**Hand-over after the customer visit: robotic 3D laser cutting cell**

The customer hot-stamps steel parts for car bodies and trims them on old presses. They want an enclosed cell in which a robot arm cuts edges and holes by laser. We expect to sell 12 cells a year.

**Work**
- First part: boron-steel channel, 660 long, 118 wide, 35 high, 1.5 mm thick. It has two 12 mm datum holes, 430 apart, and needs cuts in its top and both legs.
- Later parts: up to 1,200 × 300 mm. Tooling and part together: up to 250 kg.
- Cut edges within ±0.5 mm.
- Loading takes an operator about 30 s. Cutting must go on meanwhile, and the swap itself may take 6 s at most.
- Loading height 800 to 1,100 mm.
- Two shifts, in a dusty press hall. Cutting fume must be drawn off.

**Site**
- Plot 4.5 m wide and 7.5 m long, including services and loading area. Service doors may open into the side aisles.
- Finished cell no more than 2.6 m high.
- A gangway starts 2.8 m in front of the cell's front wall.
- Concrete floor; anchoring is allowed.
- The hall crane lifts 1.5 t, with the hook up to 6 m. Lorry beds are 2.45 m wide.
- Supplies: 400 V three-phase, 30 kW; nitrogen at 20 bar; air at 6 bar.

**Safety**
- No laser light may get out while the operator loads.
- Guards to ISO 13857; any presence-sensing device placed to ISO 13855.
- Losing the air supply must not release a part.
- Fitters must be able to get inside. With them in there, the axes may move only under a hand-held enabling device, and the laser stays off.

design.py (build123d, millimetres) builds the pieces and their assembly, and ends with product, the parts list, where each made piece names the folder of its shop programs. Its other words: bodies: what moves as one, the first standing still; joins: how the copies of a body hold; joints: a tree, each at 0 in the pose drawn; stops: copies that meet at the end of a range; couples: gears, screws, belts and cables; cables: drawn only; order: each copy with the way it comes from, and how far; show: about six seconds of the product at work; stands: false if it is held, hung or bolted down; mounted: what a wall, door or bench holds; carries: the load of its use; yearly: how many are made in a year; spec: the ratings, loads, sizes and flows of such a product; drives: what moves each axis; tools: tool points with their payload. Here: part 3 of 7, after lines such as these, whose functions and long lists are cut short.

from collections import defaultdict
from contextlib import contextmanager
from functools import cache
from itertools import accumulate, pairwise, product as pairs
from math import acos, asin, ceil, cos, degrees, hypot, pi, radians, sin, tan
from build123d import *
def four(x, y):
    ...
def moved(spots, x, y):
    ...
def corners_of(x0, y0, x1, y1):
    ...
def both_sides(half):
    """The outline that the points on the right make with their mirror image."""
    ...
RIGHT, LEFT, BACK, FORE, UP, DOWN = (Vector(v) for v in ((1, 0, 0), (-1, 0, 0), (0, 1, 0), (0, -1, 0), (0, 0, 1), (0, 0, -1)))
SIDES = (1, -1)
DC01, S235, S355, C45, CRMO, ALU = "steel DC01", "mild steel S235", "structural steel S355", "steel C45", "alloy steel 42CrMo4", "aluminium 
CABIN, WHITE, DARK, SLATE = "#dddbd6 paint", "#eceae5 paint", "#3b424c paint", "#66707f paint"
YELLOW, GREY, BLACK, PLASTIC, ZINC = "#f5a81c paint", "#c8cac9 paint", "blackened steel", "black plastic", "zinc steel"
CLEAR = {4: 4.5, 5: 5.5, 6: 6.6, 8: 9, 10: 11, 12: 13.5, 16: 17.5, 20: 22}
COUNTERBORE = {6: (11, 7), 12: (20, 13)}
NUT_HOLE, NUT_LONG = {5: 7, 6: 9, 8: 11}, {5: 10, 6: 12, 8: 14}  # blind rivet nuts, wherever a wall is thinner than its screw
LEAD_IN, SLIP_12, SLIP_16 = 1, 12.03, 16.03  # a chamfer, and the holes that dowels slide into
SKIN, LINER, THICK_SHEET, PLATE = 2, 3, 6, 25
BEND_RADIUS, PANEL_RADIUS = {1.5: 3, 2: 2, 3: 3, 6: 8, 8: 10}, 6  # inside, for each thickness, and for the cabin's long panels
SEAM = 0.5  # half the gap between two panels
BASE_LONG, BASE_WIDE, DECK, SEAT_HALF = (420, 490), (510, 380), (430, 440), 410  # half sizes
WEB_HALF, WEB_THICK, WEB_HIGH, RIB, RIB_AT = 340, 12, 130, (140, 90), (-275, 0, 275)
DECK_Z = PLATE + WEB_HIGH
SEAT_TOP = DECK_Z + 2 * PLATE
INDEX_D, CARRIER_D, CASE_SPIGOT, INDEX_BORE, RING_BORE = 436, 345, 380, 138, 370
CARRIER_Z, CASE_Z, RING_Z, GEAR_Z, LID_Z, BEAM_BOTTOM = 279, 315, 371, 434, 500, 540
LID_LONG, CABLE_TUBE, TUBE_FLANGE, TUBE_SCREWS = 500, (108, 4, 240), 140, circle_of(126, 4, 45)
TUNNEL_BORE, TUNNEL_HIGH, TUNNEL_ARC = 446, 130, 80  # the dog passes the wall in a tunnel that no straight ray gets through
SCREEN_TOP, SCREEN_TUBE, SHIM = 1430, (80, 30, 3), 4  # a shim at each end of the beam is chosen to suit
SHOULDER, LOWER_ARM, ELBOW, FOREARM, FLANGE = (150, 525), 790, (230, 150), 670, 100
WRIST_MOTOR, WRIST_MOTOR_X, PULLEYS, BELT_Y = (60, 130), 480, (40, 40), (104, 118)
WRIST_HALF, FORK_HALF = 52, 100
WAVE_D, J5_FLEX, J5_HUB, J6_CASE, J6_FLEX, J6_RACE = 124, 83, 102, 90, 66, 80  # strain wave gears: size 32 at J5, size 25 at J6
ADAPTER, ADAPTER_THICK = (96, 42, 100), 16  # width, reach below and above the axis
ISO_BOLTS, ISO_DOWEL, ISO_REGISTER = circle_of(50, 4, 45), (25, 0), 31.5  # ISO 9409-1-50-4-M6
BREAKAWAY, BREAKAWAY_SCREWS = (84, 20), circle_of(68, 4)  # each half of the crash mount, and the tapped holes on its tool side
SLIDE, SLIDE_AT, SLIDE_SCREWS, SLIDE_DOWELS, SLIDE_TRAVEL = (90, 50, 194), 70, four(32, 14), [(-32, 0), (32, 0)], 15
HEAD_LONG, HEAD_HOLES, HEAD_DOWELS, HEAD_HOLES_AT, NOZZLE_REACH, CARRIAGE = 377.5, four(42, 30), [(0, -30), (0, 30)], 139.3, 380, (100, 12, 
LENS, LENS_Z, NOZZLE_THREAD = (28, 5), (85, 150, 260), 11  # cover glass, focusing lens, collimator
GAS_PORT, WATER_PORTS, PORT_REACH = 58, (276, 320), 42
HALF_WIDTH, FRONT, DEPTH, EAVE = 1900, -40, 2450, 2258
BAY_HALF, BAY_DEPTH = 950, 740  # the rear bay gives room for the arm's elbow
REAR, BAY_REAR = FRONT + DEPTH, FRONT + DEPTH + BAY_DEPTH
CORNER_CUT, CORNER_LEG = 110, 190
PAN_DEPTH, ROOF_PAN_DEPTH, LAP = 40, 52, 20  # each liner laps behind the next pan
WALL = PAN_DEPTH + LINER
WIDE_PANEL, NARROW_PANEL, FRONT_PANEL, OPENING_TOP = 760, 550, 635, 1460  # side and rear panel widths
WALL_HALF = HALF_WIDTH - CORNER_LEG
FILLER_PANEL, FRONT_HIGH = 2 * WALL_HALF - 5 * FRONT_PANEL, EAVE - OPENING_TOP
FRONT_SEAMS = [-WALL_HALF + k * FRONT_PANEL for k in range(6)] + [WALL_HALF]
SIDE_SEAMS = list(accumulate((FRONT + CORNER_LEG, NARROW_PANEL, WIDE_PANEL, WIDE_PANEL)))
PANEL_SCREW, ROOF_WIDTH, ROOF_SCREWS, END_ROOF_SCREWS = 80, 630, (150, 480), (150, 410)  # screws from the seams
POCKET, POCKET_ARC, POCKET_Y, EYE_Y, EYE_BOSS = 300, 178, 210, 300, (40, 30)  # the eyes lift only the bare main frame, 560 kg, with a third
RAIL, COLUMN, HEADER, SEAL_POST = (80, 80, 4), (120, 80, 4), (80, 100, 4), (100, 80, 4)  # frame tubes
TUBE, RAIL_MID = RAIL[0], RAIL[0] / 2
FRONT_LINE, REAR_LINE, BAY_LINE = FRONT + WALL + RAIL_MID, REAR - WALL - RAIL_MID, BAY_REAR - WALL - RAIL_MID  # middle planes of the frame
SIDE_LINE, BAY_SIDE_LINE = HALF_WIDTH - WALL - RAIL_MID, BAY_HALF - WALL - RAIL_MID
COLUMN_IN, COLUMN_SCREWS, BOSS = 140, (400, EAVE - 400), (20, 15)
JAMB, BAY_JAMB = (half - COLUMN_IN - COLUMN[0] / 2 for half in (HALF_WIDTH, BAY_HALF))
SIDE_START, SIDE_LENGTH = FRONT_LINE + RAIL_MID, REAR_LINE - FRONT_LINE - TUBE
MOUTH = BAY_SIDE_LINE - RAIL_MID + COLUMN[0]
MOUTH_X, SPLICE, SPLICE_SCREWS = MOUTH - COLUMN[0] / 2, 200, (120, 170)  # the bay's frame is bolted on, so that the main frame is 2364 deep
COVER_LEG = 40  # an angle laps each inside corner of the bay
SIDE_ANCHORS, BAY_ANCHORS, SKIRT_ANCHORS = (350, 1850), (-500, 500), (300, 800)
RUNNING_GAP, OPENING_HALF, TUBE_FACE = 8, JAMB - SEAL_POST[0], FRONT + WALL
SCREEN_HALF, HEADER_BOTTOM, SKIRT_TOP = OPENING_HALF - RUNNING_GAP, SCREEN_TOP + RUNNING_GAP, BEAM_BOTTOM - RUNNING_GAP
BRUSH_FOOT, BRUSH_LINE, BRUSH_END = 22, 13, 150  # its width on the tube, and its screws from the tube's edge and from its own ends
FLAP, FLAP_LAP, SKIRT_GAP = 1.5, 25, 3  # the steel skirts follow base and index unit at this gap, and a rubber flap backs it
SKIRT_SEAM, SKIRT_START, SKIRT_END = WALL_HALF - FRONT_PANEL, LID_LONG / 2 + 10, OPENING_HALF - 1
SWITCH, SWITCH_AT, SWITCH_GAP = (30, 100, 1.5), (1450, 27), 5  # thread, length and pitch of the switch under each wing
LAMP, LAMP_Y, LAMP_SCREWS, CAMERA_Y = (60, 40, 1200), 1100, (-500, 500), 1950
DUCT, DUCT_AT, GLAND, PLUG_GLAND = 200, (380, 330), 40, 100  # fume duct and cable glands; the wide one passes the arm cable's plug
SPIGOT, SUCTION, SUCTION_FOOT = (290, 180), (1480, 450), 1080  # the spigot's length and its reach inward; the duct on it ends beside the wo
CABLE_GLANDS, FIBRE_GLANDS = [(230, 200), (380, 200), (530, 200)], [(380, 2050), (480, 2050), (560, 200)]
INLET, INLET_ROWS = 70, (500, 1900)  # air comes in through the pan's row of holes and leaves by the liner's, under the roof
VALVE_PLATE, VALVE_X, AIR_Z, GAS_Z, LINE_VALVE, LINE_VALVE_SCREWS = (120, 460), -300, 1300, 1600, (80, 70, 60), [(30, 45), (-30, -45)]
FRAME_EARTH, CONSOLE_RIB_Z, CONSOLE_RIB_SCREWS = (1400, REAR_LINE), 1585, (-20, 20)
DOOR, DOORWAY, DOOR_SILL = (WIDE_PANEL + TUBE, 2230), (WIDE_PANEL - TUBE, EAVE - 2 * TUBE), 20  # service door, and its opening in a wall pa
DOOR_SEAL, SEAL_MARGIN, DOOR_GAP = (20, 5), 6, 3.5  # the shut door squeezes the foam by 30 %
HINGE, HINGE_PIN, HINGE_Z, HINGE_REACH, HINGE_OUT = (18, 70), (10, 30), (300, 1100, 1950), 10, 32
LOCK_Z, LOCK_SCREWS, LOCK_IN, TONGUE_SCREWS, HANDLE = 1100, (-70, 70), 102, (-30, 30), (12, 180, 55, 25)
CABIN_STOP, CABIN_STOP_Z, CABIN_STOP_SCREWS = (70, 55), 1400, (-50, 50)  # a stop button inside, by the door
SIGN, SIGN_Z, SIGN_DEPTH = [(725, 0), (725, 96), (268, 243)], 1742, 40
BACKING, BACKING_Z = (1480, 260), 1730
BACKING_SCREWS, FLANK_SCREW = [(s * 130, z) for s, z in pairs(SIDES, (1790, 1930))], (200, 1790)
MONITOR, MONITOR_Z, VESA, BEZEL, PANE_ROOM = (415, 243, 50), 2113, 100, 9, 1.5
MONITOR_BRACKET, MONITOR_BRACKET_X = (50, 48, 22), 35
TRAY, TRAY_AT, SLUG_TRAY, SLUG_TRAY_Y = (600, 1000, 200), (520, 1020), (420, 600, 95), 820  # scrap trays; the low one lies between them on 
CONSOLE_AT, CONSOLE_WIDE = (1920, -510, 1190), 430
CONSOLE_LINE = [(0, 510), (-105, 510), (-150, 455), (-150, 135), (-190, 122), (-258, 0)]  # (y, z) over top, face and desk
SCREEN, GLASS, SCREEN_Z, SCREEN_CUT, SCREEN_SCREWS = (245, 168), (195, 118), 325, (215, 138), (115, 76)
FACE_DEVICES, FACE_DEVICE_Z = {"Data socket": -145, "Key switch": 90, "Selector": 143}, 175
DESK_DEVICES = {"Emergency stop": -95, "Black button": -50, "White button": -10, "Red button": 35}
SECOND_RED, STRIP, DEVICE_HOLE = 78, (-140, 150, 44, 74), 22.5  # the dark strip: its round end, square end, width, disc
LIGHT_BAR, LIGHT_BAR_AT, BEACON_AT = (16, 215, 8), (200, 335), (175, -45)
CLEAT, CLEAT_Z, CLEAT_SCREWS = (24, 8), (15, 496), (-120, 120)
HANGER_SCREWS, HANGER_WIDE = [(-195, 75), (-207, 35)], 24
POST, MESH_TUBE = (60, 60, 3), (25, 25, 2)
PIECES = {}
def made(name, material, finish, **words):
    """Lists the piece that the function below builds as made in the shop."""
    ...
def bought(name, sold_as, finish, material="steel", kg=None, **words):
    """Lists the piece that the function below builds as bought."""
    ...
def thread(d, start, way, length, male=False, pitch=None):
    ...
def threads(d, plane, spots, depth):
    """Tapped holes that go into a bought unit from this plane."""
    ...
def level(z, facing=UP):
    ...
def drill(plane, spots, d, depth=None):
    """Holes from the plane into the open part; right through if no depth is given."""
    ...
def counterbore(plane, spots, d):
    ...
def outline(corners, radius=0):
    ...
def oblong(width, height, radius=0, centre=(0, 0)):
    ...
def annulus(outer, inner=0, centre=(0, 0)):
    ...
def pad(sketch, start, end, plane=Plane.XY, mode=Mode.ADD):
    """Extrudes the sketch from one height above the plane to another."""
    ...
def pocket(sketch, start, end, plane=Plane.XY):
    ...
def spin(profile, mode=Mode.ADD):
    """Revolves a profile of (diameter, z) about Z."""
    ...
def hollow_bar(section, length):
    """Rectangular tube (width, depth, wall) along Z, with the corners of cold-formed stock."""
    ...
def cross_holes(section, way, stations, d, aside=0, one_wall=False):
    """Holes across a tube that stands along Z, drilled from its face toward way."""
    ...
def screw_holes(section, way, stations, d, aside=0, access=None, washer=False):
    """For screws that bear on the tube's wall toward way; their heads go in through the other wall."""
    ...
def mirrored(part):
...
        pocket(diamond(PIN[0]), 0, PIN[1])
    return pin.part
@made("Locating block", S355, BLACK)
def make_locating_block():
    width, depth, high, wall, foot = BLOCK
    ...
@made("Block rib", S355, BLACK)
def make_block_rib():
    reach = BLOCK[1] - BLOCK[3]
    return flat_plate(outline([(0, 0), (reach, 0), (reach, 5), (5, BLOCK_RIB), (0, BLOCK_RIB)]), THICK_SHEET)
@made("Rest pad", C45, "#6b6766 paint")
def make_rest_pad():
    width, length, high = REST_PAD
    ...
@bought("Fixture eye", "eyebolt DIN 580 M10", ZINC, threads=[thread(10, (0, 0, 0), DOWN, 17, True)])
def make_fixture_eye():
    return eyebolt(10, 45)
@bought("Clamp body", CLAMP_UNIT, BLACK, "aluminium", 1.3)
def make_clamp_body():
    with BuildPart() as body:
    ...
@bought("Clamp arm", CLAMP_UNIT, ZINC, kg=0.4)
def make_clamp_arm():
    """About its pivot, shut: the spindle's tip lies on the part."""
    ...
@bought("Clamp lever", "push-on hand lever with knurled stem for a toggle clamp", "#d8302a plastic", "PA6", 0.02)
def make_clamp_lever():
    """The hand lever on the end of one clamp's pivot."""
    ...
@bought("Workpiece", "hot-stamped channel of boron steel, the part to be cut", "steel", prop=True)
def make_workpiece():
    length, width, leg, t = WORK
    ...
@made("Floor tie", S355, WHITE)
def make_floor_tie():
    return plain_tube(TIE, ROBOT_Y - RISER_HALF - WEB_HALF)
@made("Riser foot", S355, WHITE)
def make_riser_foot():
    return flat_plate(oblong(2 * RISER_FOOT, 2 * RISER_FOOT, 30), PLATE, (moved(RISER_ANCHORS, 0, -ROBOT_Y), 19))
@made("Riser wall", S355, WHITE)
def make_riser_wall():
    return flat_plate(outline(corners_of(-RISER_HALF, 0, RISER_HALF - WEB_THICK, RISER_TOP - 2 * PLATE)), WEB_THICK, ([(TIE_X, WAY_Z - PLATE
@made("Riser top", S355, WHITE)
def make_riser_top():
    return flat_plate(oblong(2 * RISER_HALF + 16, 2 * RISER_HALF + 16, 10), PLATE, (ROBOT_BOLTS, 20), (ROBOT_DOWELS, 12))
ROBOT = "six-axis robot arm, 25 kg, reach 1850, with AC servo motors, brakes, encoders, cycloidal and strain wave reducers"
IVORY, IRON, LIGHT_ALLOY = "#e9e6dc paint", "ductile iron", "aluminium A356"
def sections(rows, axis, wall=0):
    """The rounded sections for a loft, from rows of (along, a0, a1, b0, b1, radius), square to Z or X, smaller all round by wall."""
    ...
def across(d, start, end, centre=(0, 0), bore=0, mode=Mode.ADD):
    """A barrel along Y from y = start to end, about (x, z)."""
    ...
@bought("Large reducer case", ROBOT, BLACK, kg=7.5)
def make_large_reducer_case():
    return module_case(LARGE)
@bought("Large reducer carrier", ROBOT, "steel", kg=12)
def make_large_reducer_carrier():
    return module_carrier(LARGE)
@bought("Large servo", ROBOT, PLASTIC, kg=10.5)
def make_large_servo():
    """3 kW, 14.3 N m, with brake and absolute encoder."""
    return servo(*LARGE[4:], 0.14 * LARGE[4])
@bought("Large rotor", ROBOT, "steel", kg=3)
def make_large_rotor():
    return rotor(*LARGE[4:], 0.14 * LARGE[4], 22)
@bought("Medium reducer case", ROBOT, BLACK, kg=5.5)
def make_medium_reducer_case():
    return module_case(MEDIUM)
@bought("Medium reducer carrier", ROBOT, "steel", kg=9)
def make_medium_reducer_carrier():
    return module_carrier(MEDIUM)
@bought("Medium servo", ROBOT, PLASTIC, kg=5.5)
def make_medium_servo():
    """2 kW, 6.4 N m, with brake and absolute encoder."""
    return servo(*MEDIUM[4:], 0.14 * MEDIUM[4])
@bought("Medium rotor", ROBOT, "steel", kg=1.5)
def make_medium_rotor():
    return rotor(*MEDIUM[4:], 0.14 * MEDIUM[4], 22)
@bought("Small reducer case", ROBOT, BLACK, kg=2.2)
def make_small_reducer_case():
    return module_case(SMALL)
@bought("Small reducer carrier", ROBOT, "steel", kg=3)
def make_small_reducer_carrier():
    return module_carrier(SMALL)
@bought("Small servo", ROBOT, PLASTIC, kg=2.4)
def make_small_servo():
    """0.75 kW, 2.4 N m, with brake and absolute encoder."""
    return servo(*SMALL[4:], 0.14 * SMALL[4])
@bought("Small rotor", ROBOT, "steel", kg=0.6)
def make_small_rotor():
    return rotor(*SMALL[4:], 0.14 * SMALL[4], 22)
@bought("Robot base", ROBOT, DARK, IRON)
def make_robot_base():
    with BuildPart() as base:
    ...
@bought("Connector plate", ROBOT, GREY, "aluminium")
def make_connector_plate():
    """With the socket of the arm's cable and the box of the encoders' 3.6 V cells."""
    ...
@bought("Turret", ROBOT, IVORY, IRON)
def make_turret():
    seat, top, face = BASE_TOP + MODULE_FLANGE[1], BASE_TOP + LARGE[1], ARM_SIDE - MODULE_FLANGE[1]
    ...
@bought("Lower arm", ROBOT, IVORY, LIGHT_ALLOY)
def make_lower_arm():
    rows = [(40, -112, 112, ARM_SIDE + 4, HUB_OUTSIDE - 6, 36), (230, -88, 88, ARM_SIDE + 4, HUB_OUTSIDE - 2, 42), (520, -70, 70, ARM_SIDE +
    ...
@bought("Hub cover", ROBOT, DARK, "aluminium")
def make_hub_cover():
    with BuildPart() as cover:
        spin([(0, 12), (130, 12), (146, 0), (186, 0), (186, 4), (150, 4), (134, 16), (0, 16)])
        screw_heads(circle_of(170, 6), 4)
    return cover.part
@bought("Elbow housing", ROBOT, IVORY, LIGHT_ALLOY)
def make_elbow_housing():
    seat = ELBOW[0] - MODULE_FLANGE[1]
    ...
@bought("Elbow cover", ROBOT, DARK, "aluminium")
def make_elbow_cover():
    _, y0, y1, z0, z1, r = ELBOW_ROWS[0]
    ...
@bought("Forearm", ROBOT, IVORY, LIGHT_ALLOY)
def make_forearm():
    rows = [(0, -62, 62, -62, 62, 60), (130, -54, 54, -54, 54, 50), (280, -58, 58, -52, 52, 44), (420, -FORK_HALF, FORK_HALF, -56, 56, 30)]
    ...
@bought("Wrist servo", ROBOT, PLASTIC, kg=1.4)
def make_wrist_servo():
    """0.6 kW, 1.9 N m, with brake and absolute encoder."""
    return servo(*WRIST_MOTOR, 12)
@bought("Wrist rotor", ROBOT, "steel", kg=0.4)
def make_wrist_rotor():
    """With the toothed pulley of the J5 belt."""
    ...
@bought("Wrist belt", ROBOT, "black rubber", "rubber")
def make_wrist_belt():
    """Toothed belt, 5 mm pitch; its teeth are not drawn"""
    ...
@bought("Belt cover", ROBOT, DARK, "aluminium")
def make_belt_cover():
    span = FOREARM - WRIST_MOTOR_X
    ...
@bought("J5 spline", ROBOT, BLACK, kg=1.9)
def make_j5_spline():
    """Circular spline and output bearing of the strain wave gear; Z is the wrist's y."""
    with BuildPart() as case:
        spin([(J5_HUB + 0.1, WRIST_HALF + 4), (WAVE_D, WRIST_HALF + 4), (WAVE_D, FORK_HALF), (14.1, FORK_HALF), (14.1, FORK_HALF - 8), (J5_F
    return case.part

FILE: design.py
@bought("J5 flexspline", ROBOT, "steel", kg=1)
def make_j5_flexspline():
    with BuildPart() as cup:
        spin([(0, WRIST_HALF), (J5_HUB, WRIST_HALF), (J5_HUB, 76), (J5_FLEX, 76), (J5_FLEX, 90), (J5_FLEX - 4, 90), (J5_FLEX - 4, 64), (0, 64)])
    return cup.part


@bought("J5 wave generator", ROBOT, "steel", kg=0.6)
def make_j5_wave_generator():
    with BuildPart() as wave:
        spin([(0, 78), (J5_FLEX - 4.5, 78), (J5_FLEX - 4.5, FORK_HALF - 8.05), (14, FORK_HALF - 8.05), (14, BELT_Y[0]), (PULLEYS[1], BELT_Y[0]), (PULLEYS[1], BELT_Y[1]), (0, BELT_Y[1])])
    return wave.part


J6_SEAT, J6_MOTOR = 45, (60, 115)


@bought("Wrist housing", ROBOT, IVORY, LIGHT_ALLOY)
def make_wrist_housing():
    with BuildPart() as housing:
        across(2 * WRIST_HALF, -WRIST_HALF, WRIST_HALF)
        loft(sections([(-88, -42, 42, -38, 38, 14), (0, -50, 50, -48, 48, 24), (FLANGE - 10, -51, 51, -51, 51, 49)], Axis.X))
        across(40, -68, -WRIST_HALF)
        pocket(oblong(78, 66, 4), -83, J6_SEAT, Plane.YZ)
        pocket(annulus(J6_CASE), J6_SEAT, FLANGE, Plane.YZ)
        across(26, -68, 0, mode=Mode.SUBTRACT)
    return housing.part


@bought("J6 servo", ROBOT, PLASTIC, kg=1.1)
def make_j6_servo():
    """0.4 kW, 1.27 N m, with brake and absolute encoder."""
    return servo(*J6_MOTOR, 12)


@bought("J6 rotor", ROBOT, "steel", kg=0.3)
def make_j6_rotor():
    """With the wave generator."""
    with BuildPart() as drum:
        add(rotor(*J6_MOTOR, 12, 10))
        pad(annulus(J6_FLEX - 5), -20, -9)
    return drum.part


@bought("J6 spline", ROBOT, BLACK, kg=1)
def make_j6_spline():
    """Z is the wrist's x."""
    with BuildPart() as case:
        spin([(13, J6_SEAT), (J6_CASE, J6_SEAT), (J6_CASE, FLANGE - 10), (63.1, FLANGE - 10), (63.1, 82.05), (J6_RACE + 0.1, 82.05), (J6_RACE + 0.1, 71.95),
              (J6_FLEX + 1, 71.95), (J6_FLEX + 1, J6_SEAT + 6), (13, J6_SEAT + 6)])
    return case.part


@bought("Tool flange", ROBOT, "steel", kg=0.8, threads=threads(6, Plane.XY, ISO_BOLTS, 12))
def make_tool_flange():
    """With the J6 flexspline."""
    with BuildPart() as flange:
        spin([(0, -6), (ISO_REGISTER, -6), (ISO_REGISTER, 0), (63, 0), (63, -18), (J6_RACE, -18), (J6_RACE, -28), (J6_FLEX, -28), (J6_FLEX, -46), (J6_FLEX - 4, -46), (J6_FLEX - 4, -28), (0, -28)])
        drill(Plane.XY, ISO_BOLTS, 6, 12)
        drill(Plane.XY, [ISO_DOWEL], 6.02, 8)
    return flange.part


# The tool's frame: Z along the J6 axis from the flange, Y toward the head.
SLIDE_HOLES, ADAPTER_DOWELS, ISO_SPIGOT = moved(SLIDE_SCREWS, 0, SLIDE_AT), moved(SLIDE_DOWELS, 0, SLIDE_AT), (ISO_REGISTER - 0.03, 5)
ADAPTER_Z = 2 * BREAKAWAY[1]


CRASH_UNIT = "spring-loaded collision sensor for flange ISO 9409-1-50-4-M6, gives way at 100 N m and seats again, with a two-channel 24 V switch"


@bought("Breakaway base", CRASH_UNIT, "aluminium", "aluminium", 0.5)
def make_breakaway_base():
    """Springs, seats and switch are not drawn"""
    (d, thick), (spigot, high) = BREAKAWAY, ISO_SPIGOT
    with BuildPart() as base:
        spin([(0, -high), (spigot - 2 * LEAD_IN, -high), (spigot, LEAD_IN - high), (spigot, 0), (d, 0), (d, thick), (0, thick)])
        pad(annulus(6, centre=ISO_DOWEL), -6, 0)
        counterbore(level(thick), ISO_BOLTS, 6)
    return base.part


@bought("Breakaway plate", CRASH_UNIT, "steel", kg=0.7, threads=threads(6, level(BREAKAWAY[1]), BREAKAWAY_SCREWS, 12))
def make_breakaway_plate():
    """The base's screws are driven through it."""
    d, thick = BREAKAWAY
    with BuildPart() as plate:
        pad(annulus(d), 0, thick)
        for spots, across, deep in ((CENTRE, ISO_REGISTER, 6), (BREAKAWAY_SCREWS, 6, 12), ([ISO_DOWEL], 6.02, 8), (ISO_BOLTS, COUNTERBORE[6][0], thick)):
            drill(level(thick), spots, across, deep)
    return plate.part


@made("Head adapter", ALU, "aluminium")
def make_head_adapter():
    (width, below, above), (spigot, high) = ADAPTER, ISO_SPIGOT
    with BuildPart() as adapter:
        pad(oblong(width, below + above, 10, (0, (above - below) / 2)), 0, ADAPTER_THICK)
        spin([(0, -high), (spigot - 2 * LEAD_IN, -high), (spigot, LEAD_IN - high), (spigot, 0), (0, 0)])
        drill(level(ADAPTER_THICK), BREAKAWAY_SCREWS + SLIDE_HOLES, CLEAR[6])
        drill(level(ADAPTER_THICK), [ISO_DOWEL, *ADAPTER_DOWELS], 6)
    return adapter.part


SLIDE_UNIT, SLIDE_END = "ball screw slide, 30 stroke, with servo motor 24 V 100 W, brake and encoder", level(0, DOWN)
CARRIAGE_FACE = Plane((0, SLIDE[1] / 2 + CARRIAGE[1], 0), LEFT, BACK)
SLIDE_Z = ADAPTER_Z + ADAPTER_THICK
CARRIAGE_Z = NOZZLE_REACH - HEAD_HOLES_AT - SLIDE_Z


@bought("Slide body", SLIDE_UNIT, "aluminium", "aluminium", 1.9, threads=threads(6, SLIDE_END, SLIDE_SCREWS, 14))
def make_slide_body():
    width, high, length = SLIDE
    with BuildPart() as body:
        pad(oblong(width, high, 5), 0, length)
        pocket(outline(both_sides([(25.05, 4.95), (25.05, 15.05), (15.05, 15.05), (15.05, high / 2)])), CARRIAGE_Z - 50 - SLIDE_TRAVEL, CARRIAGE_Z - 14 + SLIDE_TRAVEL)
        drill(SLIDE_END, SLIDE_SCREWS, 6, 14)
        drill(SLIDE_END, SLIDE_DOWELS, 6.02, 9)
    return body.part


@bought("Slide carriage", SLIDE_UNIT, BLACK, "aluminium", 0.5, threads=threads(6, CARRIAGE_FACE, HEAD_HOLES, 11))
def make_slide_carriage():
    width, thick, length = CARRIAGE
    with BuildPart() as carriage:
        pad(oblong(width, length, 5), 0.1 - thick, 0, CARRIAGE_FACE)
        pad(outline(both_sides([(25, 5), (25, 15), (15, 15), (15, SLIDE[1] / 2 + 1)])), -50, -14)
        drill(CARRIAGE_FACE, HEAD_HOLES, 6, 11)
        drill(CARRIAGE_FACE, HEAD_DOWELS, 6, 9)
    return carriage.part


HEAD_UNIT = "fibre laser cutting head 3 kW, QBH socket, focus 150, capacitive sensor, gas to 20 bar"


@bought("Cutting head", HEAD_UNIT, "#2b2d31 paint", "aluminium", 3.7)
def make_cutting_head():
    """z = 0 is the nozzle's tip; the beam's bore runs right through."""
    with BuildPart() as head:
        spin([(0, 13), (38, 13), (42, 17), (42, 25), (44, 25), (48, 43), (0, 43)])
        pad(oblong(68, 60, 4), 43, 98)
        pad(oblong(70, 64, 6), 98, 192)
        pad(oblong(66, 60, 4), 192, 230)
        spin([(0, 230), (58, 230), (50, 238), (50, 290), (46, 290), (46, 344), (52, 344), (52, 366), (36, HEAD_LONG), (0, HEAD_LONG)])
        for x, z in HEAD_HOLES:
            pad(oblong(22, 18, 8, (x - 2 * (1 if x > 0 else -1), HEAD_HOLES_AT + z)), 22, 32, Plane.XZ)
        for z in (GAS_PORT, *WATER_PORTS):
            pad(annulus(10, centre=(0, z)), -PORT_REACH, PORT_REACH, Plane.YZ)
        drill(Plane.XZ, moved(HEAD_HOLES, 0, HEAD_HOLES_AT), CLEAR[6])
        drill(Plane.XZ.offset(32), moved(HEAD_DOWELS, 0, HEAD_HOLES_AT), 6.02, 9)
        spin([(0, 13), (26, 13), (26, 17), (30, 17), (30, 22), (8, 22), (25, 80), (25, 300), (16, 300), (16, HEAD_LONG), (0, HEAD_LONG)], Mode.SUBTRACT)
        for z in LENS_Z:
            pocket(annulus(LENS[0]), z, z + LENS[1])
        drill(Plane((-PORT_REACH, 0, GAS_PORT), BACK, LEFT), CENTRE, 6, PORT_REACH)
    return head.part


@bought("Ceramic ring", HEAD_UNIT, "white plastic", "ceramic", 0.02, threads=[thread(NOZZLE_THREAD, (0, 0, 10), UP, 6, pitch=1)])
def make_ceramic_ring():
    """Its collar is held by the head's locking ring."""
    with BuildPart() as ring:
        spin([(NOZZLE_THREAD, 10), (26, 10), (26, 17), (30, 17), (30, 22), (8, 22), (8, 16), (NOZZLE_THREAD, 16)])
    return ring.part


@bought("Nozzle", HEAD_UNIT, "copper", "copper", 0.02, threads=[thread(NOZZLE_THREAD, (0, 0, 10), UP, 5, True, 1)])
def make_nozzle():
    with BuildPart() as nozzle:
        spin([(1.5, 0), (5, 0), (28, 7), (28, 10), (NOZZLE_THREAD, 10), (NOZZLE_THREAD, 15), (8, 15)])
    return nozzle.part


@bought("Lens", HEAD_UNIT, "clear", "glass", 0.01)
def make_lens():
    return flat_plate(annulus(LENS[0]), LENS[1])


def screw_lines(seams):
    return [v for a, b in pairwise(seams) for v in (a + PANEL_SCREW, b - PANEL_SCREW)]


FRONT_SCREWS, SIDE_SCREWS, REAR_SCREWS = screw_lines(FRONT_SEAMS), screw_lines(SIDE_SEAMS), screw_lines((BAY_HALF, WALL_HALF))
BAY_SIDE_SCREWS, BAY_REAR_SCREWS = screw_lines((REAR, REAR + NARROW_PANEL)), screw_lines((-WIDE_PANEL, 0, WIDE_PANEL))
ROOF_LINES = [s * (k * ROOF_WIDTH + x) for s, k in pairs(SIDES, range(3)) for x in (ROOF_SCREWS if k < 2 else END_ROOF_SCREWS)]
BAY_ROOF_SCREWS = [(s * 400, BAY_LINE) for s in SIDES] + [(s * BAY_SIDE_LINE, REAR + 200) for s in SIDES]
FLAP_END, SKIRT_SHEET, SILL_START = LID_LONG / 2 + FLAP_LAP, SKIRT_TOP - BRUSH_FOOT, BASE_WIDE[0] + 10
# Top and low brushes run on over the side brushes' feet, and these reach from one's bristles to the other's
TOP_BRUSH, SIDE_BRUSH = OPENING_HALF + BRUSH_FOOT, SCREEN_TOP - BEAM_BOTTOM + 2 * SEAM
LOW_BRUSH, HEADER_Z = TOP_BRUSH - FLAP_END, HEADER_BOTTOM + HEADER[1] / 2


def brush_screws(length):
    return BRUSH_END, length - BRUSH_END


def rail(start, end, panels=(), roof=(), floor=(), outside=RIGHT):
    """A frame tube, Z along it and Y up, with holes for the screws of panels and roof and for anchors."""
    with BuildPart() as tube:
        hollow_bar(RAIL, end - start)
        for stations, way, d, access in ((panels, outside, 6, None), (roof, BACK, 6, None), (floor, FORE, 12, 25)):
            if stations:
                screw_holes(RAIL, way, [v - start for v in stations], d, access=access, washer=not access)
    return tube.part


@made("Front beam", S235, GREY)
def make_front_beam():
    return rail(-JAMB, JAMB, FRONT_SCREWS, ROOF_LINES, outside=LEFT)


@made("Header", S235, DARK)
def make_header():
    with BuildPart() as header:
        hollow_bar(HEADER, 2 * JAMB)
        screw_holes(HEADER, LEFT, [JAMB + x for x in FRONT_SCREWS], 6, HEADER_Z - OPENING_TOP - RAIL_MID, washer=True)
        cross_holes(HEADER, LEFT, [JAMB + s * x for s, x in pairs(SIDES, brush_screws(TOP_BRUSH))], NUT_HOLE[5], HEADER[1] / 2 - BRUSH_LINE, one_wall=True)
    return header.part


@made("Rear beam", S235, GREY)
def make_rear_beam():
    return rail(-JAMB, JAMB, [s * x for s, x in pairs(SIDES, REAR_SCREWS)], ROOF_LINES)


@made("Rear sill", S235, GREY)
def make_rear_sill():
    return rail(MOUTH, JAMB, REAR_SCREWS)


@made("Side beam", S235, GREY)
def make_side_beam():
    return rail(SIDE_START, SIDE_START + SIDE_LENGTH, SIDE_SCREWS)


@made("Side sill", S235, GREY)
def make_side_sill():
    return rail(SIDE_START, SIDE_START + SIDE_LENGTH, SIDE_SCREWS, floor=SIDE_ANCHORS)


@made("Side sill mirrored", S235, GREY)
def make_side_sill_mirrored():
    return mirrored(make_side_sill())


@made("Bay side rail", S235, GREY)
def make_bay_side_rail():
    return rail(REAR_LINE + RAIL_MID + WEB_THICK, BAY_LINE - RAIL_MID, BAY_SIDE_SCREWS, [BAY_ROOF_SCREWS[-1][1]])


@made("Bay side rail mirrored", S235, GREY)
def make_bay_side_rail_mirrored():
    return mirrored(make_bay_side_rail())


@made("Splice plate", S235, GREY)
def make_splice_plate():
    with BuildPart() as plate:
        pad(outline(corners_of(-RAIL_MID, 0, RAIL_MID, SPLICE)), -WEB_THICK / 2, WEB_THICK / 2)
        drill(level(WEB_THICK / 2), [(MOUTH_X - BAY_SIDE_LINE, y) for y in SPLICE_SCREWS], 10)
    return plate.part


@made("Bay beam", S235, GREY)
def make_bay_beam():
    return rail(-BAY_JAMB, BAY_JAMB, BAY_REAR_SCREWS, [x for x, _ in BAY_ROOF_SCREWS[:2]])


@made("Bay sill", S235, GREY)
def make_bay_sill():
    return rail(-BAY_JAMB, BAY_JAMB, BAY_REAR_SCREWS, floor=BAY_ANCHORS)


@made("Roof beam", S235, GREY)
def make_roof_beam():
    """Drilled underneath for a lamp, and for the camera or the fibre's hanger."""
    with BuildPart() as beam:
        hollow_bar(RAIL, SIDE_LENGTH)
        cross_holes(RAIL, FORE, [y - SIDE_START for y in (*(LAMP_Y + v for v in LAMP_SCREWS), CAMERA_Y)], NUT_HOLE[6], one_wall=True)
    return beam.part


@made("Lifting beam", S235, GREY)
def make_lifting_beam():
    with BuildPart() as beam:
        hollow_bar(RAIL, SIDE_LENGTH)
        cross_holes(RAIL, BACK, [EYE_Y - SIDE_START], EYE_BOSS[0] + 0.2, one_wall=True)
    return beam.part


@made("Eye boss", S235, GREY)
def make_eye_boss():
    with BuildPart() as boss:
        pad(annulus(EYE_BOSS[0], 16), 0, EYE_BOSS[1])
    return boss.part


@bought("Lifting eye", "eyebolt DIN 580 M16", BLACK, threads=[thread(16, (0, 0, 0), DOWN, 27, True)])
def make_lifting_eye():
    return eyebolt(16, 63)


@made("Corner post", S235, GREY)
def make_corner_post():
    with BuildPart() as post:
        hollow_bar(COLUMN, EAVE)
        screw_holes(COLUMN, FORE, COLUMN_SCREWS, 6, washer=True)
    return post.part


@made("Jamb", S235, DARK)
def make_jamb():
    with BuildPart() as jamb:
        add(make_corner_post())
        for aside in CONSOLE_RIB_SCREWS:
            screw_holes(COLUMN, RIGHT, [CONSOLE_RIB_Z], 10, aside)
    return jamb.part


@made("Seal post", S235, DARK)
def make_seal_post():
    """Drilled through, so that it serves both sides."""
    with BuildPart() as post:
        hollow_bar(SEAL_POST, HEADER_BOTTOM)
        cross_holes(SEAL_POST, FORE, [BEAM_BOTTOM - SEAM + z for z in brush_screws(SIDE_BRUSH)], NUT_HOLE[5], BRUSH_LINE - SEAL_POST[0] / 2)
    return post.part


SPLICE_Z = [*SPLICE_SCREWS, *(EAVE - z for z in SPLICE_SCREWS)]


@made("Mouth post", S235, GREY)
def make_mouth_post():
    with BuildPart() as post:
        hollow_bar(COLUMN, EAVE - TUBE)
        screw_holes(COLUMN, BACK, SPLICE_Z, 10, washer=True)
    return post.part


@made("Wall stud", S235, GREY)
def make_wall_stud():
    return plain_tube(RAIL, EAVE - 2 * TUBE)


@made("Lock stud", S235, GREY)
def make_lock_stud():
    with BuildPart() as stud:
        hollow_bar(RAIL, EAVE - 2 * TUBE)
        cross_holes(RAIL, BACK, [LOCK_Z - TUBE + z for z in LOCK_SCREWS], NUT_HOLE[6], one_wall=True)
        cross_holes(RAIL, LEFT, [CABIN_STOP_Z - TUBE + z for z in CABIN_STOP_SCREWS], NUT_HOLE[6], one_wall=True)
    return stud.part

def brush(length):
    """Along Z; the foot lies on y = 0, and the bristles stand out along +X from the tube's edge on x = 0. They wipe the screen by 3, and are drawn ending just short of it"""
    tip = RUNNING_GAP - SEAM
    with BuildPart() as strip:
        pad(outline([(-BRUSH_FOOT, 0), (tip, 0), (tip, 6), (0, 6), (0, 8), (-7, 8), (-7, 3), (-BRUSH_FOOT, 3)]), 0, length)
        drill(Plane.XZ, [(-BRUSH_LINE, z) for z in brush_screws(length)], CLEAR[5])
    return strip.part


BRUSH_UNIT = "flame-resistant sweep brush with a membrane of laser-guard fabric, bristles 11"


@bought("Top brush", f"{BRUSH_UNIT}, {TOP_BRUSH:g} long", PLASTIC, "PA6")
def make_top_brush():
    return brush(TOP_BRUSH)


@bought("Side brush", f"{BRUSH_UNIT}, {SIDE_BRUSH:g} long", PLASTIC, "PA6")
def make_side_brush():
    return brush(SIDE_BRUSH)


@bought("Low brush", f"{BRUSH_UNIT}, {LOW_BRUSH:g} long", PLASTIC, "PA6")
def make_low_brush():
    return brush(LOW_BRUSH)


@made("Skirt sill", S235, GREY)
def make_skirt_sill():
    return rail(SILL_START, SKIRT_END, floor=[SILL_START + x for x in SKIRT_ANCHORS])


@made("Skirt stud", S235, GREY)
def make_skirt_stud():
    return plain_tube(RAIL, SKIRT_TOP - 2 * TUBE)


SWITCH_HOLE = Vector(SWITCH_AT[1] - FRONT_LINE, -RAIL_MID, SWITCH_AT[0] - SKIRT_START)


@made("Skirt rail", S235, GREY, threads=[thread(SWITCH[0], SWITCH_HOLE, BACK, TUBE, pitch=SWITCH[2])])
def make_skirt_rail():
    """It is turned over for the left side, so it has two rows of holes for the brush."""
    with BuildPart() as tube:
        hollow_bar(RAIL, SKIRT_END - SKIRT_START)
        for s in SIDES:
            cross_holes(RAIL, LEFT, [FLAP_END - SKIRT_START + x for x in brush_screws(LOW_BRUSH)], NUT_HOLE[5], s * (RAIL_MID - BRUSH_LINE), one_wall=True)
        cross_holes(RAIL, FORE, [SWITCH_HOLE.Z], SWITCH[0], SWITCH_HOLE.X)
    return tube.part


def table_edge(*steps):
    """One side of base and index unit in the plane of the wall, from the floor up. Steps: (diameter, up to z)."""
    edge = [(BASE_WIDE[0], 0), (BASE_WIDE[0], PLATE), (WEB_HALF + RIB[0], PLATE), (DECK[0], DECK_Z), (DECK[0], DECK_Z + PLATE), (SEAT_HALF, DECK_Z + PLATE), (SEAT_HALF, SEAT_TOP)]
    for d, top in (*steps, (INDEX_D, LID_Z), (LID_LONG, BEAM_BOTTOM)):
        edge += [(d / 2, edge[-1][1]), (d / 2, top)]
    return edge


OPEN_EDGE = table_edge((CASE_SPIGOT, CARRIER_Z), (CARRIER_D, CASE_Z - 15), (CASE_SPIGOT, CASE_Z))
TUNNEL_EDGE = table_edge((TUNNEL_BORE + 2 * SKIN, SEAT_TOP + TUNNEL_HIGH))


def inner_skirt(edge):
    *steps, (x, _) = shifted(edge, [-SKIRT_GAP] * (len(edge) - 1))
    with BuildPart() as skirt:
        pad(outline([(SKIRT_SEAM - SEAM, 0), (SKIRT_SEAM - SEAM, SKIRT_SHEET), (FLAP_END, SKIRT_SHEET), (FLAP_END, SKIRT_TOP), (x, SKIRT_TOP), *steps[::-1]]), -LINER / 2, LINER / 2)
    return skirt.part


@made("Inner skirt", DC01, CABIN)
def make_inner_skirt():
    return inner_skirt(OPEN_EDGE)


@made("Tunnel skirt", DC01, CABIN)
def make_tunnel_skirt():
    return inner_skirt(TUNNEL_EDGE)


def flap(edge):
    """On the skirt's outer face; it shuts out the light that passes the gap."""
    floor, deck = BASE_WIDE[0] + FLAP_LAP, DECK[0] + FLAP_LAP
    return flat_plate(outline([(floor, 0), (floor, PLATE + FLAP_LAP), (deck, SEAT_TOP + FLAP_LAP), (FLAP_END, SEAT_TOP + FLAP_LAP), (FLAP_END, BEAM_BOTTOM), *edge[::-1]]), FLAP)


@made("Skirt flap", "rubber CR", "black rubber")
def make_skirt_flap():
    return flap(OPEN_EDGE)


@made("Tunnel flap", "rubber CR", "black rubber")
def make_tunnel_flap():
    return flap(TUNNEL_EDGE)


@made("Outer skirt", DC01, CABIN)
def make_outer_skirt():
    """It laps seal post and jamb, and ends behind the corner column."""
    with BuildPart() as skirt:
        pad(outline(corners_of(SKIRT_SEAM + SEAM, 0, WALL_HALF + LAP, SKIRT_SHEET)), -LINER / 2, LINER / 2)
    return skirt.part


def panel_screws(width, height):
    return list(pairs((PANEL_SCREW, width - PANEL_SCREW), (RAIL_MID, height - RAIL_MID)))


def wall_pan(width, height, *holes):
    """A panel's outer skin: X along the wall, Y up, Z inward. holes: (spots, diameter)."""
    with BuildPart() as pan:
        tray(corners_of(SEAM, SEAM, width - SEAM, height - SEAM), PAN_DEPTH, radius=PANEL_RADIUS)
        for spots, d in holes:
            drill(level(SKIN), spots, d)
    return pan.part


def wall_liner(width, height, *holes):
    with BuildPart() as liner:
        pad(outline(corners_of(LAP + SEAM, SEAM, width + LAP - SEAM, height - SEAM)), 0, LINER)
        for spots, d in ((panel_screws(width, height), NUT_HOLE[6]), *holes):
            drill(level(LINER), spots, d)
    return liner.part


def on_sign_panel(spots):
    return [(FRONT_SEAMS[3] - x, z - OPENING_TOP) for x, z in spots]


BACKING_HOLES, LEAD_HOLES = on_sign_panel(BACKING_SCREWS), on_sign_panel([(0, MONITOR_Z)])
VESA_HOLES, FLANK_HOLES = on_sign_panel((x, MONITOR_Z + z) for x, z in four(VESA / 2, VESA / 2)), [(FLANK_SCREW[0], FLANK_SCREW[1] - OPENING_TOP)]


@made("Wide pan", DC01, CABIN)
def make_wide_pan():
    return wall_pan(WIDE_PANEL, EAVE)


@made("Wide liner", DC01, DARK)
def make_wide_liner():
    return wall_liner(WIDE_PANEL, EAVE)


def doorway(sheet):
    with BuildPart() as surround:
        add(sheet)
        pocket(oblong(*DOORWAY, 10, (WIDE_PANEL / 2, EAVE / 2)), 0, LINER)
    return surround.part


@made("Doorway pan", DC01, CABIN)
def make_doorway_pan():
    return doorway(make_wide_pan())


@made("Doorway liner", DC01, DARK)
def make_doorway_liner():
    return doorway(make_wide_liner())


def inlet_holes(z):
    return [(WIDE_PANEL / 2 + 80 * (k - 3.5), z) for k in range(8)], INLET


@made("Inlet pan", DC01, CABIN)
def make_inlet_pan():
    return wall_pan(WIDE_PANEL, EAVE, inlet_holes(INLET_ROWS[0]))


@made("Inlet liner", DC01, DARK)
def make_inlet_liner():
    return wall_liner(WIDE_PANEL, EAVE, inlet_holes(INLET_ROWS[1]))


@made("Narrow pan", DC01, CABIN)
def make_narrow_pan():
    return wall_pan(NARROW_PANEL, EAVE)


@made("Narrow liner", DC01, DARK)
def make_narrow_liner():
    return wall_liner(NARROW_PANEL, EAVE)


@made("Seam strip", DC01, DARK)
def make_seam_strip():
    """It gives the first panel of a wall a lap behind the corner column."""
    return flat_plate(outline(corners_of(SEAM - LAP, SEAM, LAP - SEAM, EAVE - SEAM)), LINER)


@made("Corner cover", DC01, CABIN)
def make_corner_cover():
    """The two walls run along +X and +Y from the origin."""
    with BuildPart() as cover:
        pad(folded([(0, COVER_LEG), (0, 0), (COVER_LEG, 0)], SKIN), SEAM, EAVE - SEAM)
    return cover.part


@made("Duct pan", DC01, CABIN)
def make_duct_pan():
    return wall_pan(WIDE_PANEL, EAVE, ([DUCT_AT], DUCT + 0.3))


@made("Duct liner", DC01, DARK)
def make_duct_liner():
    return wall_liner(WIDE_PANEL, EAVE, ([DUCT_AT], DUCT + 0.3))


CABLE_HOLES = (CABLE_GLANDS[::2], GLAND), (CABLE_GLANDS[1:2], PLUG_GLAND)


@made("Cable pan", DC01, CABIN)
def make_cable_pan():
    return wall_pan(WIDE_PANEL, EAVE, *CABLE_HOLES)


@made("Cable liner", DC01, DARK)
def make_cable_liner():
    return wall_liner(WIDE_PANEL, EAVE, *CABLE_HOLES)


@made("Fibre pan", DC01, CABIN)
def make_fibre_pan():
    return wall_pan(WIDE_PANEL, EAVE, (FIBRE_GLANDS, GLAND))


@made("Fibre liner", DC01, DARK)
def make_fibre_liner():
    return wall_liner(WIDE_PANEL, EAVE, (FIBRE_GLANDS, GLAND))


@made("Front pan", DC01, CABIN)
def make_front_pan():
    return wall_pan(FRONT_PANEL, FRONT_HIGH)


@made("Front liner", DC01, DARK)
def make_front_liner():
    return wall_liner(FRONT_PANEL, FRONT_HIGH)


@made("Filler pan", DC01, CABIN)
def make_filler_pan():
    return wall_pan(FILLER_PANEL, FRONT_HIGH)


@made("Filler liner", DC01, DARK)
def make_filler_liner():
    return wall_liner(FILLER_PANEL, FRONT_HIGH)


@made("Flank pan", DC01, CABIN)
def make_flank_pan():
    return wall_pan(FRONT_PANEL, FRONT_HIGH, (FLANK_HOLES, CLEAR[6]))


@made("Flank liner", DC01, DARK)
def make_flank_liner():
    return wall_liner(FRONT_PANEL, FRONT_HIGH, (FLANK_HOLES, 18))


@made("Sign pan", DC01, CABIN)
def make_sign_pan():
    return wall_pan(FRONT_PANEL, FRONT_HIGH, (BACKING_HOLES, CLEAR[6]), (VESA_HOLES, CLEAR[4]), (LEAD_HOLES, 18))


@made("Sign liner", DC01, DARK)
def make_sign_liner():
    return wall_liner(FRONT_PANEL, FRONT_HIGH, (BACKING_HOLES + VESA_HOLES + LEAD_HOLES, 18))


VALVE_PLATE_Z = (AIR_Z + GAS_Z) / 2


@made("Valve plate", S235, CABIN)
def make_valve_plate():
    return flat_plate(oblong(*VALVE_PLATE, 6), THICK_SHEET, ([spot for z in (AIR_Z, GAS_Z) for spot in moved(LINE_VALVE_SCREWS, 0, z - VALVE_PLATE_Z)], 5))


def line_valve(bowl=0):
    """A block on a foot, with a port on each side, its coil on top and a filter's bowl below."""
    width, high, depth = LINE_VALVE
    with BuildPart() as valve:
        pad(oblong(width, high + 40, 4), 0, 3)
        pad(oblong(width, high, 4), 3, depth)
        pad(annulus(16, centre=(0, depth / 2)), -width / 2 - 10, width / 2 + 10, Plane.YZ)
        pad(annulus(36, centre=(0, depth / 2)), -high / 2 - 45, high / 2 + bowl, Plane.XZ)
        drill(level(3), LINE_VALVE_SCREWS, CLEAR[5])
    return valve.part


@bought("Gas valve", "proportional cutting-gas valve with pressure sensor, 0 to 20 bar, 24 V 8 W, shut without current", "aluminium", "aluminium", 1.2)
def make_gas_valve():
    return line_valve()


@bought("Air unit", "filter regulator 6 bar with lockable shut-off and venting valve and pressure switch, 24 V 2 W", "aluminium", "aluminium", 0.9)
def make_air_unit():
    return line_valve(110)


@bought("Wall grommet", "light-tight split cable bush for a 40 hole through 43", "black rubber", "rubber EPDM")
def make_wall_grommet():
    return bush(GLAND, GLAND - 8, WALL)


@bought("Plug grommet", "light-tight split cable bush for a 100 hole through 43", "black rubber", "rubber EPDM")
def make_plug_grommet():
    return bush(PLUG_GLAND, GLAND, WALL)


@made("Duct spigot", DC01, CABIN)
def make_duct_spigot():
    with BuildPart() as spigot:
        pad(annulus(DUCT, DUCT - 2 * SKIN) - oblong(20, SEAM, centre=(DUCT / 2, 0)), 0, SPIGOT[0])
    return spigot.part


SUCTION_ANCHORS = [(s * 45, -SUCTION_FOOT) for s in SIDES]


@bought("Suction duct", "spiral duct 200 with a bend of 90 degrees and a foot", ZINC, "galvanised steel DX51D")
def make_suction_duct():
    """It runs forward under the table's sweep, and its mouth faces the work."""
    (length, reach), z = SUCTION, DUCT_AT[1]
    mouth = Plane((0, 0, z), RIGHT, FORE)
    with BuildPart() as duct:
        with BuildLine(level(z)) as path:
            FilletPolyline((0, 0), (0, -length), (reach, -length), radius=DUCT)
        sweep(mouth * annulus(DUCT + 2), path=path.line)
        pad(oblong(130, 80, 5, (0, -SUCTION_FOOT)), 0, SKIN)
        pad(oblong(20, 40, centre=(0, -SUCTION_FOOT)), SKIN, z - DUCT / 2 + 5)
        sweep(mouth * annulus(DUCT + 0.4), path=path.line, mode=Mode.SUBTRACT)
        drill(level(SKIN), SUCTION_ANCHORS, CLEAR[10], SKIN)
    return duct.part


@made("Corner column", DC01, CABIN)
def make_corner_column():
    """The walls run along +X and +Y from the origin."""
    leg = CORNER_LEG - SEAM
    with BuildPart() as column:
        pad(folded([(PAN_DEPTH, leg), (0, leg), (0, CORNER_CUT), (CORNER_CUT, 0), (leg, 0), (leg, PAN_DEPTH)], SKIN, PANEL_RADIUS), SEAM, EAVE - SEAM)
    return column.part


@made("Column boss", S235, CABIN)
def make_column_boss():
    with BuildPart() as boss:
        pad(annulus(BOSS[0], 5), SKIN - WALL, 0)
        drill(Plane.XY, [(0, 0)], 6, BOSS[1])
    return boss.part


# Roof cassettes hang face up: X as the cell's, Y forward from the cabin's middle, Z down.
ROOF_MIDDLE, ROOF_HALF, END_ROOF = FRONT + DEPTH / 2, DEPTH / 2, HALF_WIDTH - 2 * ROOF_WIDTH
ROOF_HOLES, END_ROOF_HOLES = ([(x, s * (ROOF_MIDDLE - FRONT_LINE)) for x, s in pairs(lines, SIDES)] for lines in (ROOF_SCREWS, END_ROOF_SCREWS))
ROOF_PLAN = corners_of(SEAM, -ROOF_HALF, ROOF_WIDTH - SEAM, ROOF_HALF)
END_PLAN = [(SEAM, -ROOF_HALF), (END_ROOF - CORNER_CUT, -ROOF_HALF), (END_ROOF, CORNER_CUT - ROOF_HALF), (END_ROOF, ROOF_HALF - CORNER_CUT), (END_ROOF - CORNER_CUT, ROOF_HALF), (SEAM, ROOF_HALF)]
BAY_PLAN = both_sides([(BAY_HALF - CORNER_CUT, -BAY_DEPTH), (BAY_HALF, CORNER_CUT - BAY_DEPTH), (BAY_HALF, 0)])
BAY_HOLES = [(x, REAR - y) for x, y in BAY_ROOF_SCREWS]


def roof_pan(pocket_x):
    """With half of a lifting pocket's opening in one long edge."""
    centre = (pocket_x, ROOF_MIDDLE - POCKET_Y)
    with BuildPart() as pan:
        tray(ROOF_PLAN, ROOF_PAN_DEPTH, radius=PANEL_RADIUS)
        drill(Plane.XY, [centre], POCKET)
        pocket(oblong(2 * (PANEL_RADIUS + 2 * SKIN), POCKET + 4 * SKIN, centre=centre), 0, ROOF_PAN_DEPTH)
    return pan.part


@made("Left roof pan", DC01, CABIN)
def make_left_roof_pan():
    return roof_pan(ROOF_WIDTH)


@made("Right roof pan", DC01, CABIN)
def make_right_roof_pan():
    return roof_pan(0)


def roof_liner(plan, holes):
    with BuildPart() as liner:
        pad(outline(plan), -LINER / 2, LINER / 2)
        drill(level(LINER / 2), holes, NUT_HOLE[6])
    return liner.part


@made("Roof liner", DC01, "#c9dde8 paint")
def make_roof_liner():
    with BuildPart() as liner:
        add(roof_liner(ROOF_PLAN, ROOF_HOLES))
        drill(level(LINER / 2), [(0, ROOF_MIDDLE - EYE_Y)], EYE_BOSS[0] + 4)
    return liner.part


@made("Pocket wall", DC01, "#c9dde8 paint")
def make_pocket_wall():
    with BuildPart() as wall:
        with BuildSketch(Plane.XZ), Locations((POCKET / 2, SKIN)):
            Rectangle(SKIN, ROOF_PAN_DEPTH - SKIN, align=Align.MIN)
        revolve(axis=Axis.Z, revolution_arc=POCKET_ARC)
    return wall.part


@made("End roof pan", DC01, CABIN)
def make_end_roof_pan():
    with BuildPart() as pan:
        tray(END_PLAN, ROOF_PAN_DEPTH, radius=PANEL_RADIUS)
    return pan.part


@made("End roof liner", DC01, CABIN)
def make_end_roof_liner():
    return roof_liner(END_PLAN, END_ROOF_HOLES)


@made("Bay roof pan", DC01, CABIN)
def make_bay_roof_pan():
    with BuildPart() as pan:
        tray(BAY_PLAN, ROOF_PAN_DEPTH, radius=PANEL_RADIUS)
    return pan.part


@made("Bay roof liner", DC01, CABIN)
def make_bay_roof_liner():
    return roof_liner(BAY_PLAN, BAY_HOLES)


# The door lies over the wall: X from its hinged edge, Y up, Z inward.
TONGUE_X = DOOR[0] - LOCK_IN
TONGUE_HOLES = [(TONGUE_X, LOCK_Z - DOOR_SILL + z) for z in TONGUE_SCREWS]


@made("Door pan", DC01, CABIN)
def make_door_pan():
    with BuildPart() as pan:
        tray(corners_of(0, 0, *DOOR), PAN_DEPTH, radius=PANEL_RADIUS)
    return pan.part


@made("Door liner", DC01, DARK)
def make_door_liner():
    with BuildPart() as liner:
        pad(outline(corners_of(0, 0, *DOOR)), 0, LINER)
        drill(level(LINER), TONGUE_HOLES, NUT_HOLE[6])
    return liner.part


@bought("Door seal", "self-adhesive seal 20 x 5 of soft semi-closed-cell EPDM foam, 2.5 kPa at most when squeezed by 30 %, joined into a frame", "black rubber", "foam")
def make_door_seal():
    wide, thick = DOOR_SEAL
    outer, inner = (oblong(*(size + 2 * margin for size in DOORWAY)) for margin in (SEAL_MARGIN + wide, SEAL_MARGIN))
    return flat_plate(outer - inner, thick)


@made("Door handle", S235, CABIN)
def make_door_handle():
    d, length, high, radius = HANDLE
    with BuildPart() as handle:
        with BuildLine(Plane.XZ) as path:
            FilletPolyline((0, 0), (0, high), (length, high), (length, 0), radius=radius)
        with BuildSketch():
            Circle(d / 2)
        sweep(path=path.line)
    return handle.part


def hinge_half(start):
    """A barrel with the ridge that is welded on, toward +X."""
    d, length = HINGE
    pad(annulus(d) + oblong(HINGE_REACH, 6, centre=(HINGE_REACH / 2, 0)), start, start + length)


@made("Hinge block", S235, CABIN)
def make_hinge_block():
    return flat_plate(outline(corners_of(0, -HINGE[1], HINGE_OUT - HINGE_REACH, 0)), WEB_THICK)


@bought("Hinge pin half", "weld-on hinge 140 long, pin half", CABIN, S235)
def make_hinge_pin_half():
    with BuildPart() as half:
        hinge_half(-HINGE[1])
        pad(annulus(HINGE_PIN[0] - 0.1), 0, HINGE_PIN[1])
    return half.part


@bought("Hinge socket half", "weld-on hinge 140 long, socket half with leaf 3 x 30", CABIN, S235)
def make_hinge_socket_half():
    with BuildPart() as half:
        hinge_half(0)
        pad(outline(corners_of(HINGE_REACH - 3, -27, HINGE_REACH, 3)), 0, HINGE[1])
        drill(Plane.XY, CENTRE, HINGE_PIN[0], HINGE_PIN[1] + 3)
    return half.part


@bought("Guard lock", "two-channel guard locking switch 24 V 10 W with inside release and four trapped keys, two contacts each", "#c0281e plastic", "PA6-GF30", 0.8)
def make_guard_lock():
    """Its back lies on z = 0; the tongue enters from +X, and the fitters' keys stand in its face."""
    with BuildPart() as lock:
        pad(oblong(44, 190, 4), 0, 44)
        pocket(oblong(30, 36, centre=(12, 0)), 16, 28)
        pad(annulus(30, centre=(0, 35)), 44, 56)
        for spot in moved(four(11, 14), 0, -28):
            pad(annulus(14, centre=spot), 44, 48)
            pad(oblong(3, 12, centre=spot), 48, 66)
        drill(level(44), [(0, y) for y in LOCK_SCREWS], CLEAR[6])
    return lock.part


@bought("Lock tongue", "actuator for a guard locking switch", "stainless steel", "stainless steel 304")
def make_lock_tongue():
    with BuildPart() as tongue:
        pad(oblong(20, 80, 3), 0, 4)
        pad(oblong(4, 28), 4, HALF_WIDTH + DOOR_GAP - SIDE_LINE - 4)
        drill(level(4), [(0, y) for y in TONGUE_SCREWS], CLEAR[6])
    return tongue.part


@bought("Cabin stop", "two-channel emergency stop 24 V in a wall box", "#e8cf2a plastic", "PC", 0.3)
def make_cabin_stop():
    square, depth = CABIN_STOP
    with BuildPart() as box:
        pad(oblong(square - 10, square + 50, 6), 0, 3)
        pad(oblong(square, square, 6), 3, depth)
        with Locations(level(depth)):
            add(push_button(44, 28))
        drill(level(3), [(0, y) for y in CABIN_STOP_SCREWS], CLEAR[6])
    return box.part


@bought("Cabin lamp", "LED machine lamp 24 V 40 W, 1200 long", "white plastic", "PC", 1.5)
def make_cabin_lamp():
    width, high, length = LAMP
    with BuildPart() as lamp:
        pad(oblong(width, length, 5), 0, 6)
        pad(oblong(width, LAMP_SCREWS[1] * 2 - 60, 5), 6, high)
        fillet(lamp.edges().group_by(Axis.Z)[-1], 4)
        drill(level(6), [(0, y) for y in LAMP_SCREWS], CLEAR[6])
    return lamp.part


@bought("Camera", "dome camera 24 V 5 W with M6 stud", "white plastic", "PC", 0.4, threads=[thread(6, (0, 0, 0), DOWN, 8, True)])
def make_camera():
    with BuildPart() as camera:
        spin([(0, -8), (6, -8), (6, 0), (90, 0), (90, 35), (0, 35)])
        with Locations((0, 0, 35)):
            Sphere(34)
    return camera.part


@bought("Fibre hanger", "spring balancer with hose saddle, M6 stud", PLASTIC, "PA6", 0.8, threads=[thread(6, (0, 0, 0), DOWN, 8, True)])
def make_fibre_hanger():
    with BuildPart() as hanger:
        spin([(0, -8), (6, -8), (6, 0), (70, 0), (70, 30), (12, 30), (12, 52), (0, 52)])
        pad(annulus(70, 50, (0, 80)), -12, 12, Plane.XZ)
    return hanger.part


SIGN_SCREWS = BACKING_SCREWS + [(FRONT_SEAMS[k] - FLANK_SCREW[0], FLANK_SCREW[1]) for k in (2, 4)]


@made("Sign backing", DC01, CABIN)
def make_sign_backing():
    with BuildPart() as backing:
        pad(oblong(*BACKING, 4, (0, BACKING[1] / 2)), 0, LINER)
        drill(level(LINER), [(x, z - BACKING_Z) for x, z in SIGN_SCREWS], NUT_HOLE[6])
    return backing.part


@made("Sign box", DC01, "#262a31 paint")
def make_sign_box():
    with BuildPart() as box:
        tray(both_sides(SIGN), SIGN_DEPTH)
    return box.part


MONITOR_BACK = level(0, DOWN), four(VESA / 2, VESA / 2)


@bought("Monitor", "19 inch monitor 24 V 25 W, VESA 100", PLASTIC, "ABS", 3, threads=threads(4, *MONITOR_BACK, 10))
def make_monitor():
    width, height, depth = MONITOR
    with BuildPart() as monitor:
        pad(oblong(220, 160, 15), 0, depth - 22)
        pad(oblong(width, height, 5), depth - 22, depth)
        pocket(oblong(width - 2 * BEZEL, height - 2 * BEZEL), depth - 3, depth)
        drill(*MONITOR_BACK, 4, 10)
    return monitor.part

@bought("Monitor screen", PIECES["Monitor"]["bought"], "#5c8fc4 plastic", "glass", 0.4)
def make_monitor_screen():
    with BuildPart() as screen:
        pad(oblong(*(size - 2 * (BEZEL + PANE_ROOM) for size in MONITOR[:2])), MONITOR[2] - 3, MONITOR[2] - 1)
    return screen.part


@made("Monitor bracket", DC01, WHITE)
def make_monitor_bracket():
    """On the wall over the monitor: Y is up, Z out of the wall."""
    width, reach, high = MONITOR_BRACKET
    with BuildPart() as bracket:
        pad(folded([(0, reach), (0, 0), (high, 0)], SKIN), -width / 2, width / 2, Plane.YZ)
    return bracket.part


def open_tray(width, length, high):
    """With a grip in each end."""
    with BuildPart() as pan:
        tray(corners_of(-width / 2, -length / 2, width / 2, length / 2), high)
        pocket(oblong(120, 30, 14, (0, high - 40)), -length, length, Plane.XZ)
    return pan.part


@made("Scrap tray", DC01, DARK)
def make_scrap_tray():
    return open_tray(*TRAY)


@made("Slug tray", DC01, DARK)
def make_slug_tray():
    return open_tray(*SLUG_TRAY)


CONSOLE_HIGH, CONSOLE_INSIDE = CONSOLE_LINE[0][1], CONSOLE_WIDE - 2 * LINER
CONSOLE_FACE = Plane((0, CONSOLE_LINE[2][0], 0), RIGHT, FORE)
DESK_TOP, DESK_LIP = (Vector(0, *p) for p in CONSOLE_LINE[-2:])
DESK = Plane((DESK_TOP + DESK_LIP) / 2, RIGHT, RIGHT.cross(DESK_TOP - DESK_LIP))
DESK_HOLES = [(x, 0) for x in (*DESK_DEVICES.values(), SECOND_RED)]
LIGHT_BARS = [(s * LIGHT_BAR_AT[0], LIGHT_BAR_AT[1]) for s in SIDES]
ARM_X = HALF_WIDTH + THICK_SHEET + POST[0] / 2
BACK_SCREWS = list(pairs(CLEAT_SCREWS, CLEAT_Z))


@made("Console front", DC01, WHITE)
def make_console_front():
    with BuildPart() as front:
        pad(folded(CONSOLE_LINE, SKIN), -CONSOLE_INSIDE / 2, CONSOLE_INSIDE / 2, Plane.YZ)
        pocket(oblong(*SCREEN_CUT, 3, (0, SCREEN_Z)), -SKIN, 0, CONSOLE_FACE)
        drill(CONSOLE_FACE, [(x, SCREEN_Z + z) for x, z in four(*SCREEN_SCREWS)], CLEAR[4], SKIN)
        drill(CONSOLE_FACE, [(x, FACE_DEVICE_Z) for x in FACE_DEVICES.values()], DEVICE_HOLE, SKIN)
        drill(CONSOLE_FACE, LIGHT_BARS, 9, SKIN)
        drill(DESK, DESK_HOLES, DEVICE_HOLE, SKIN)
        drill(level(CONSOLE_HIGH), [BEACON_AT], DEVICE_HOLE, SKIN)
    return front.part


@made("Console side", DC01, WHITE)
def make_console_side():
    with BuildPart() as side:
        pad(outline([*CONSOLE_LINE, (0, 0)], 2), 0, LINER)
        drill(level(LINER), HANGER_SCREWS, NUT_HOLE[6])
    return side.part


@made("Console floor", DC01, WHITE)
def make_console_floor():
    with BuildPart() as floor:
        pad(outline(corners_of(-CONSOLE_INSIDE / 2, CONSOLE_LINE[-1][0] + 5, CONSOLE_INSIDE / 2, 0)), 0, LINER)
    return floor.part


@made("Console cleat", S235, WHITE)
def make_console_cleat():
    with BuildPart() as cleat:
        pad(oblong(CONSOLE_INSIDE, CLEAT[0]), 0, CLEAT[1])
        drill(level(CLEAT[1]), [(x, 0) for x in CLEAT_SCREWS], 6)
    return cleat.part
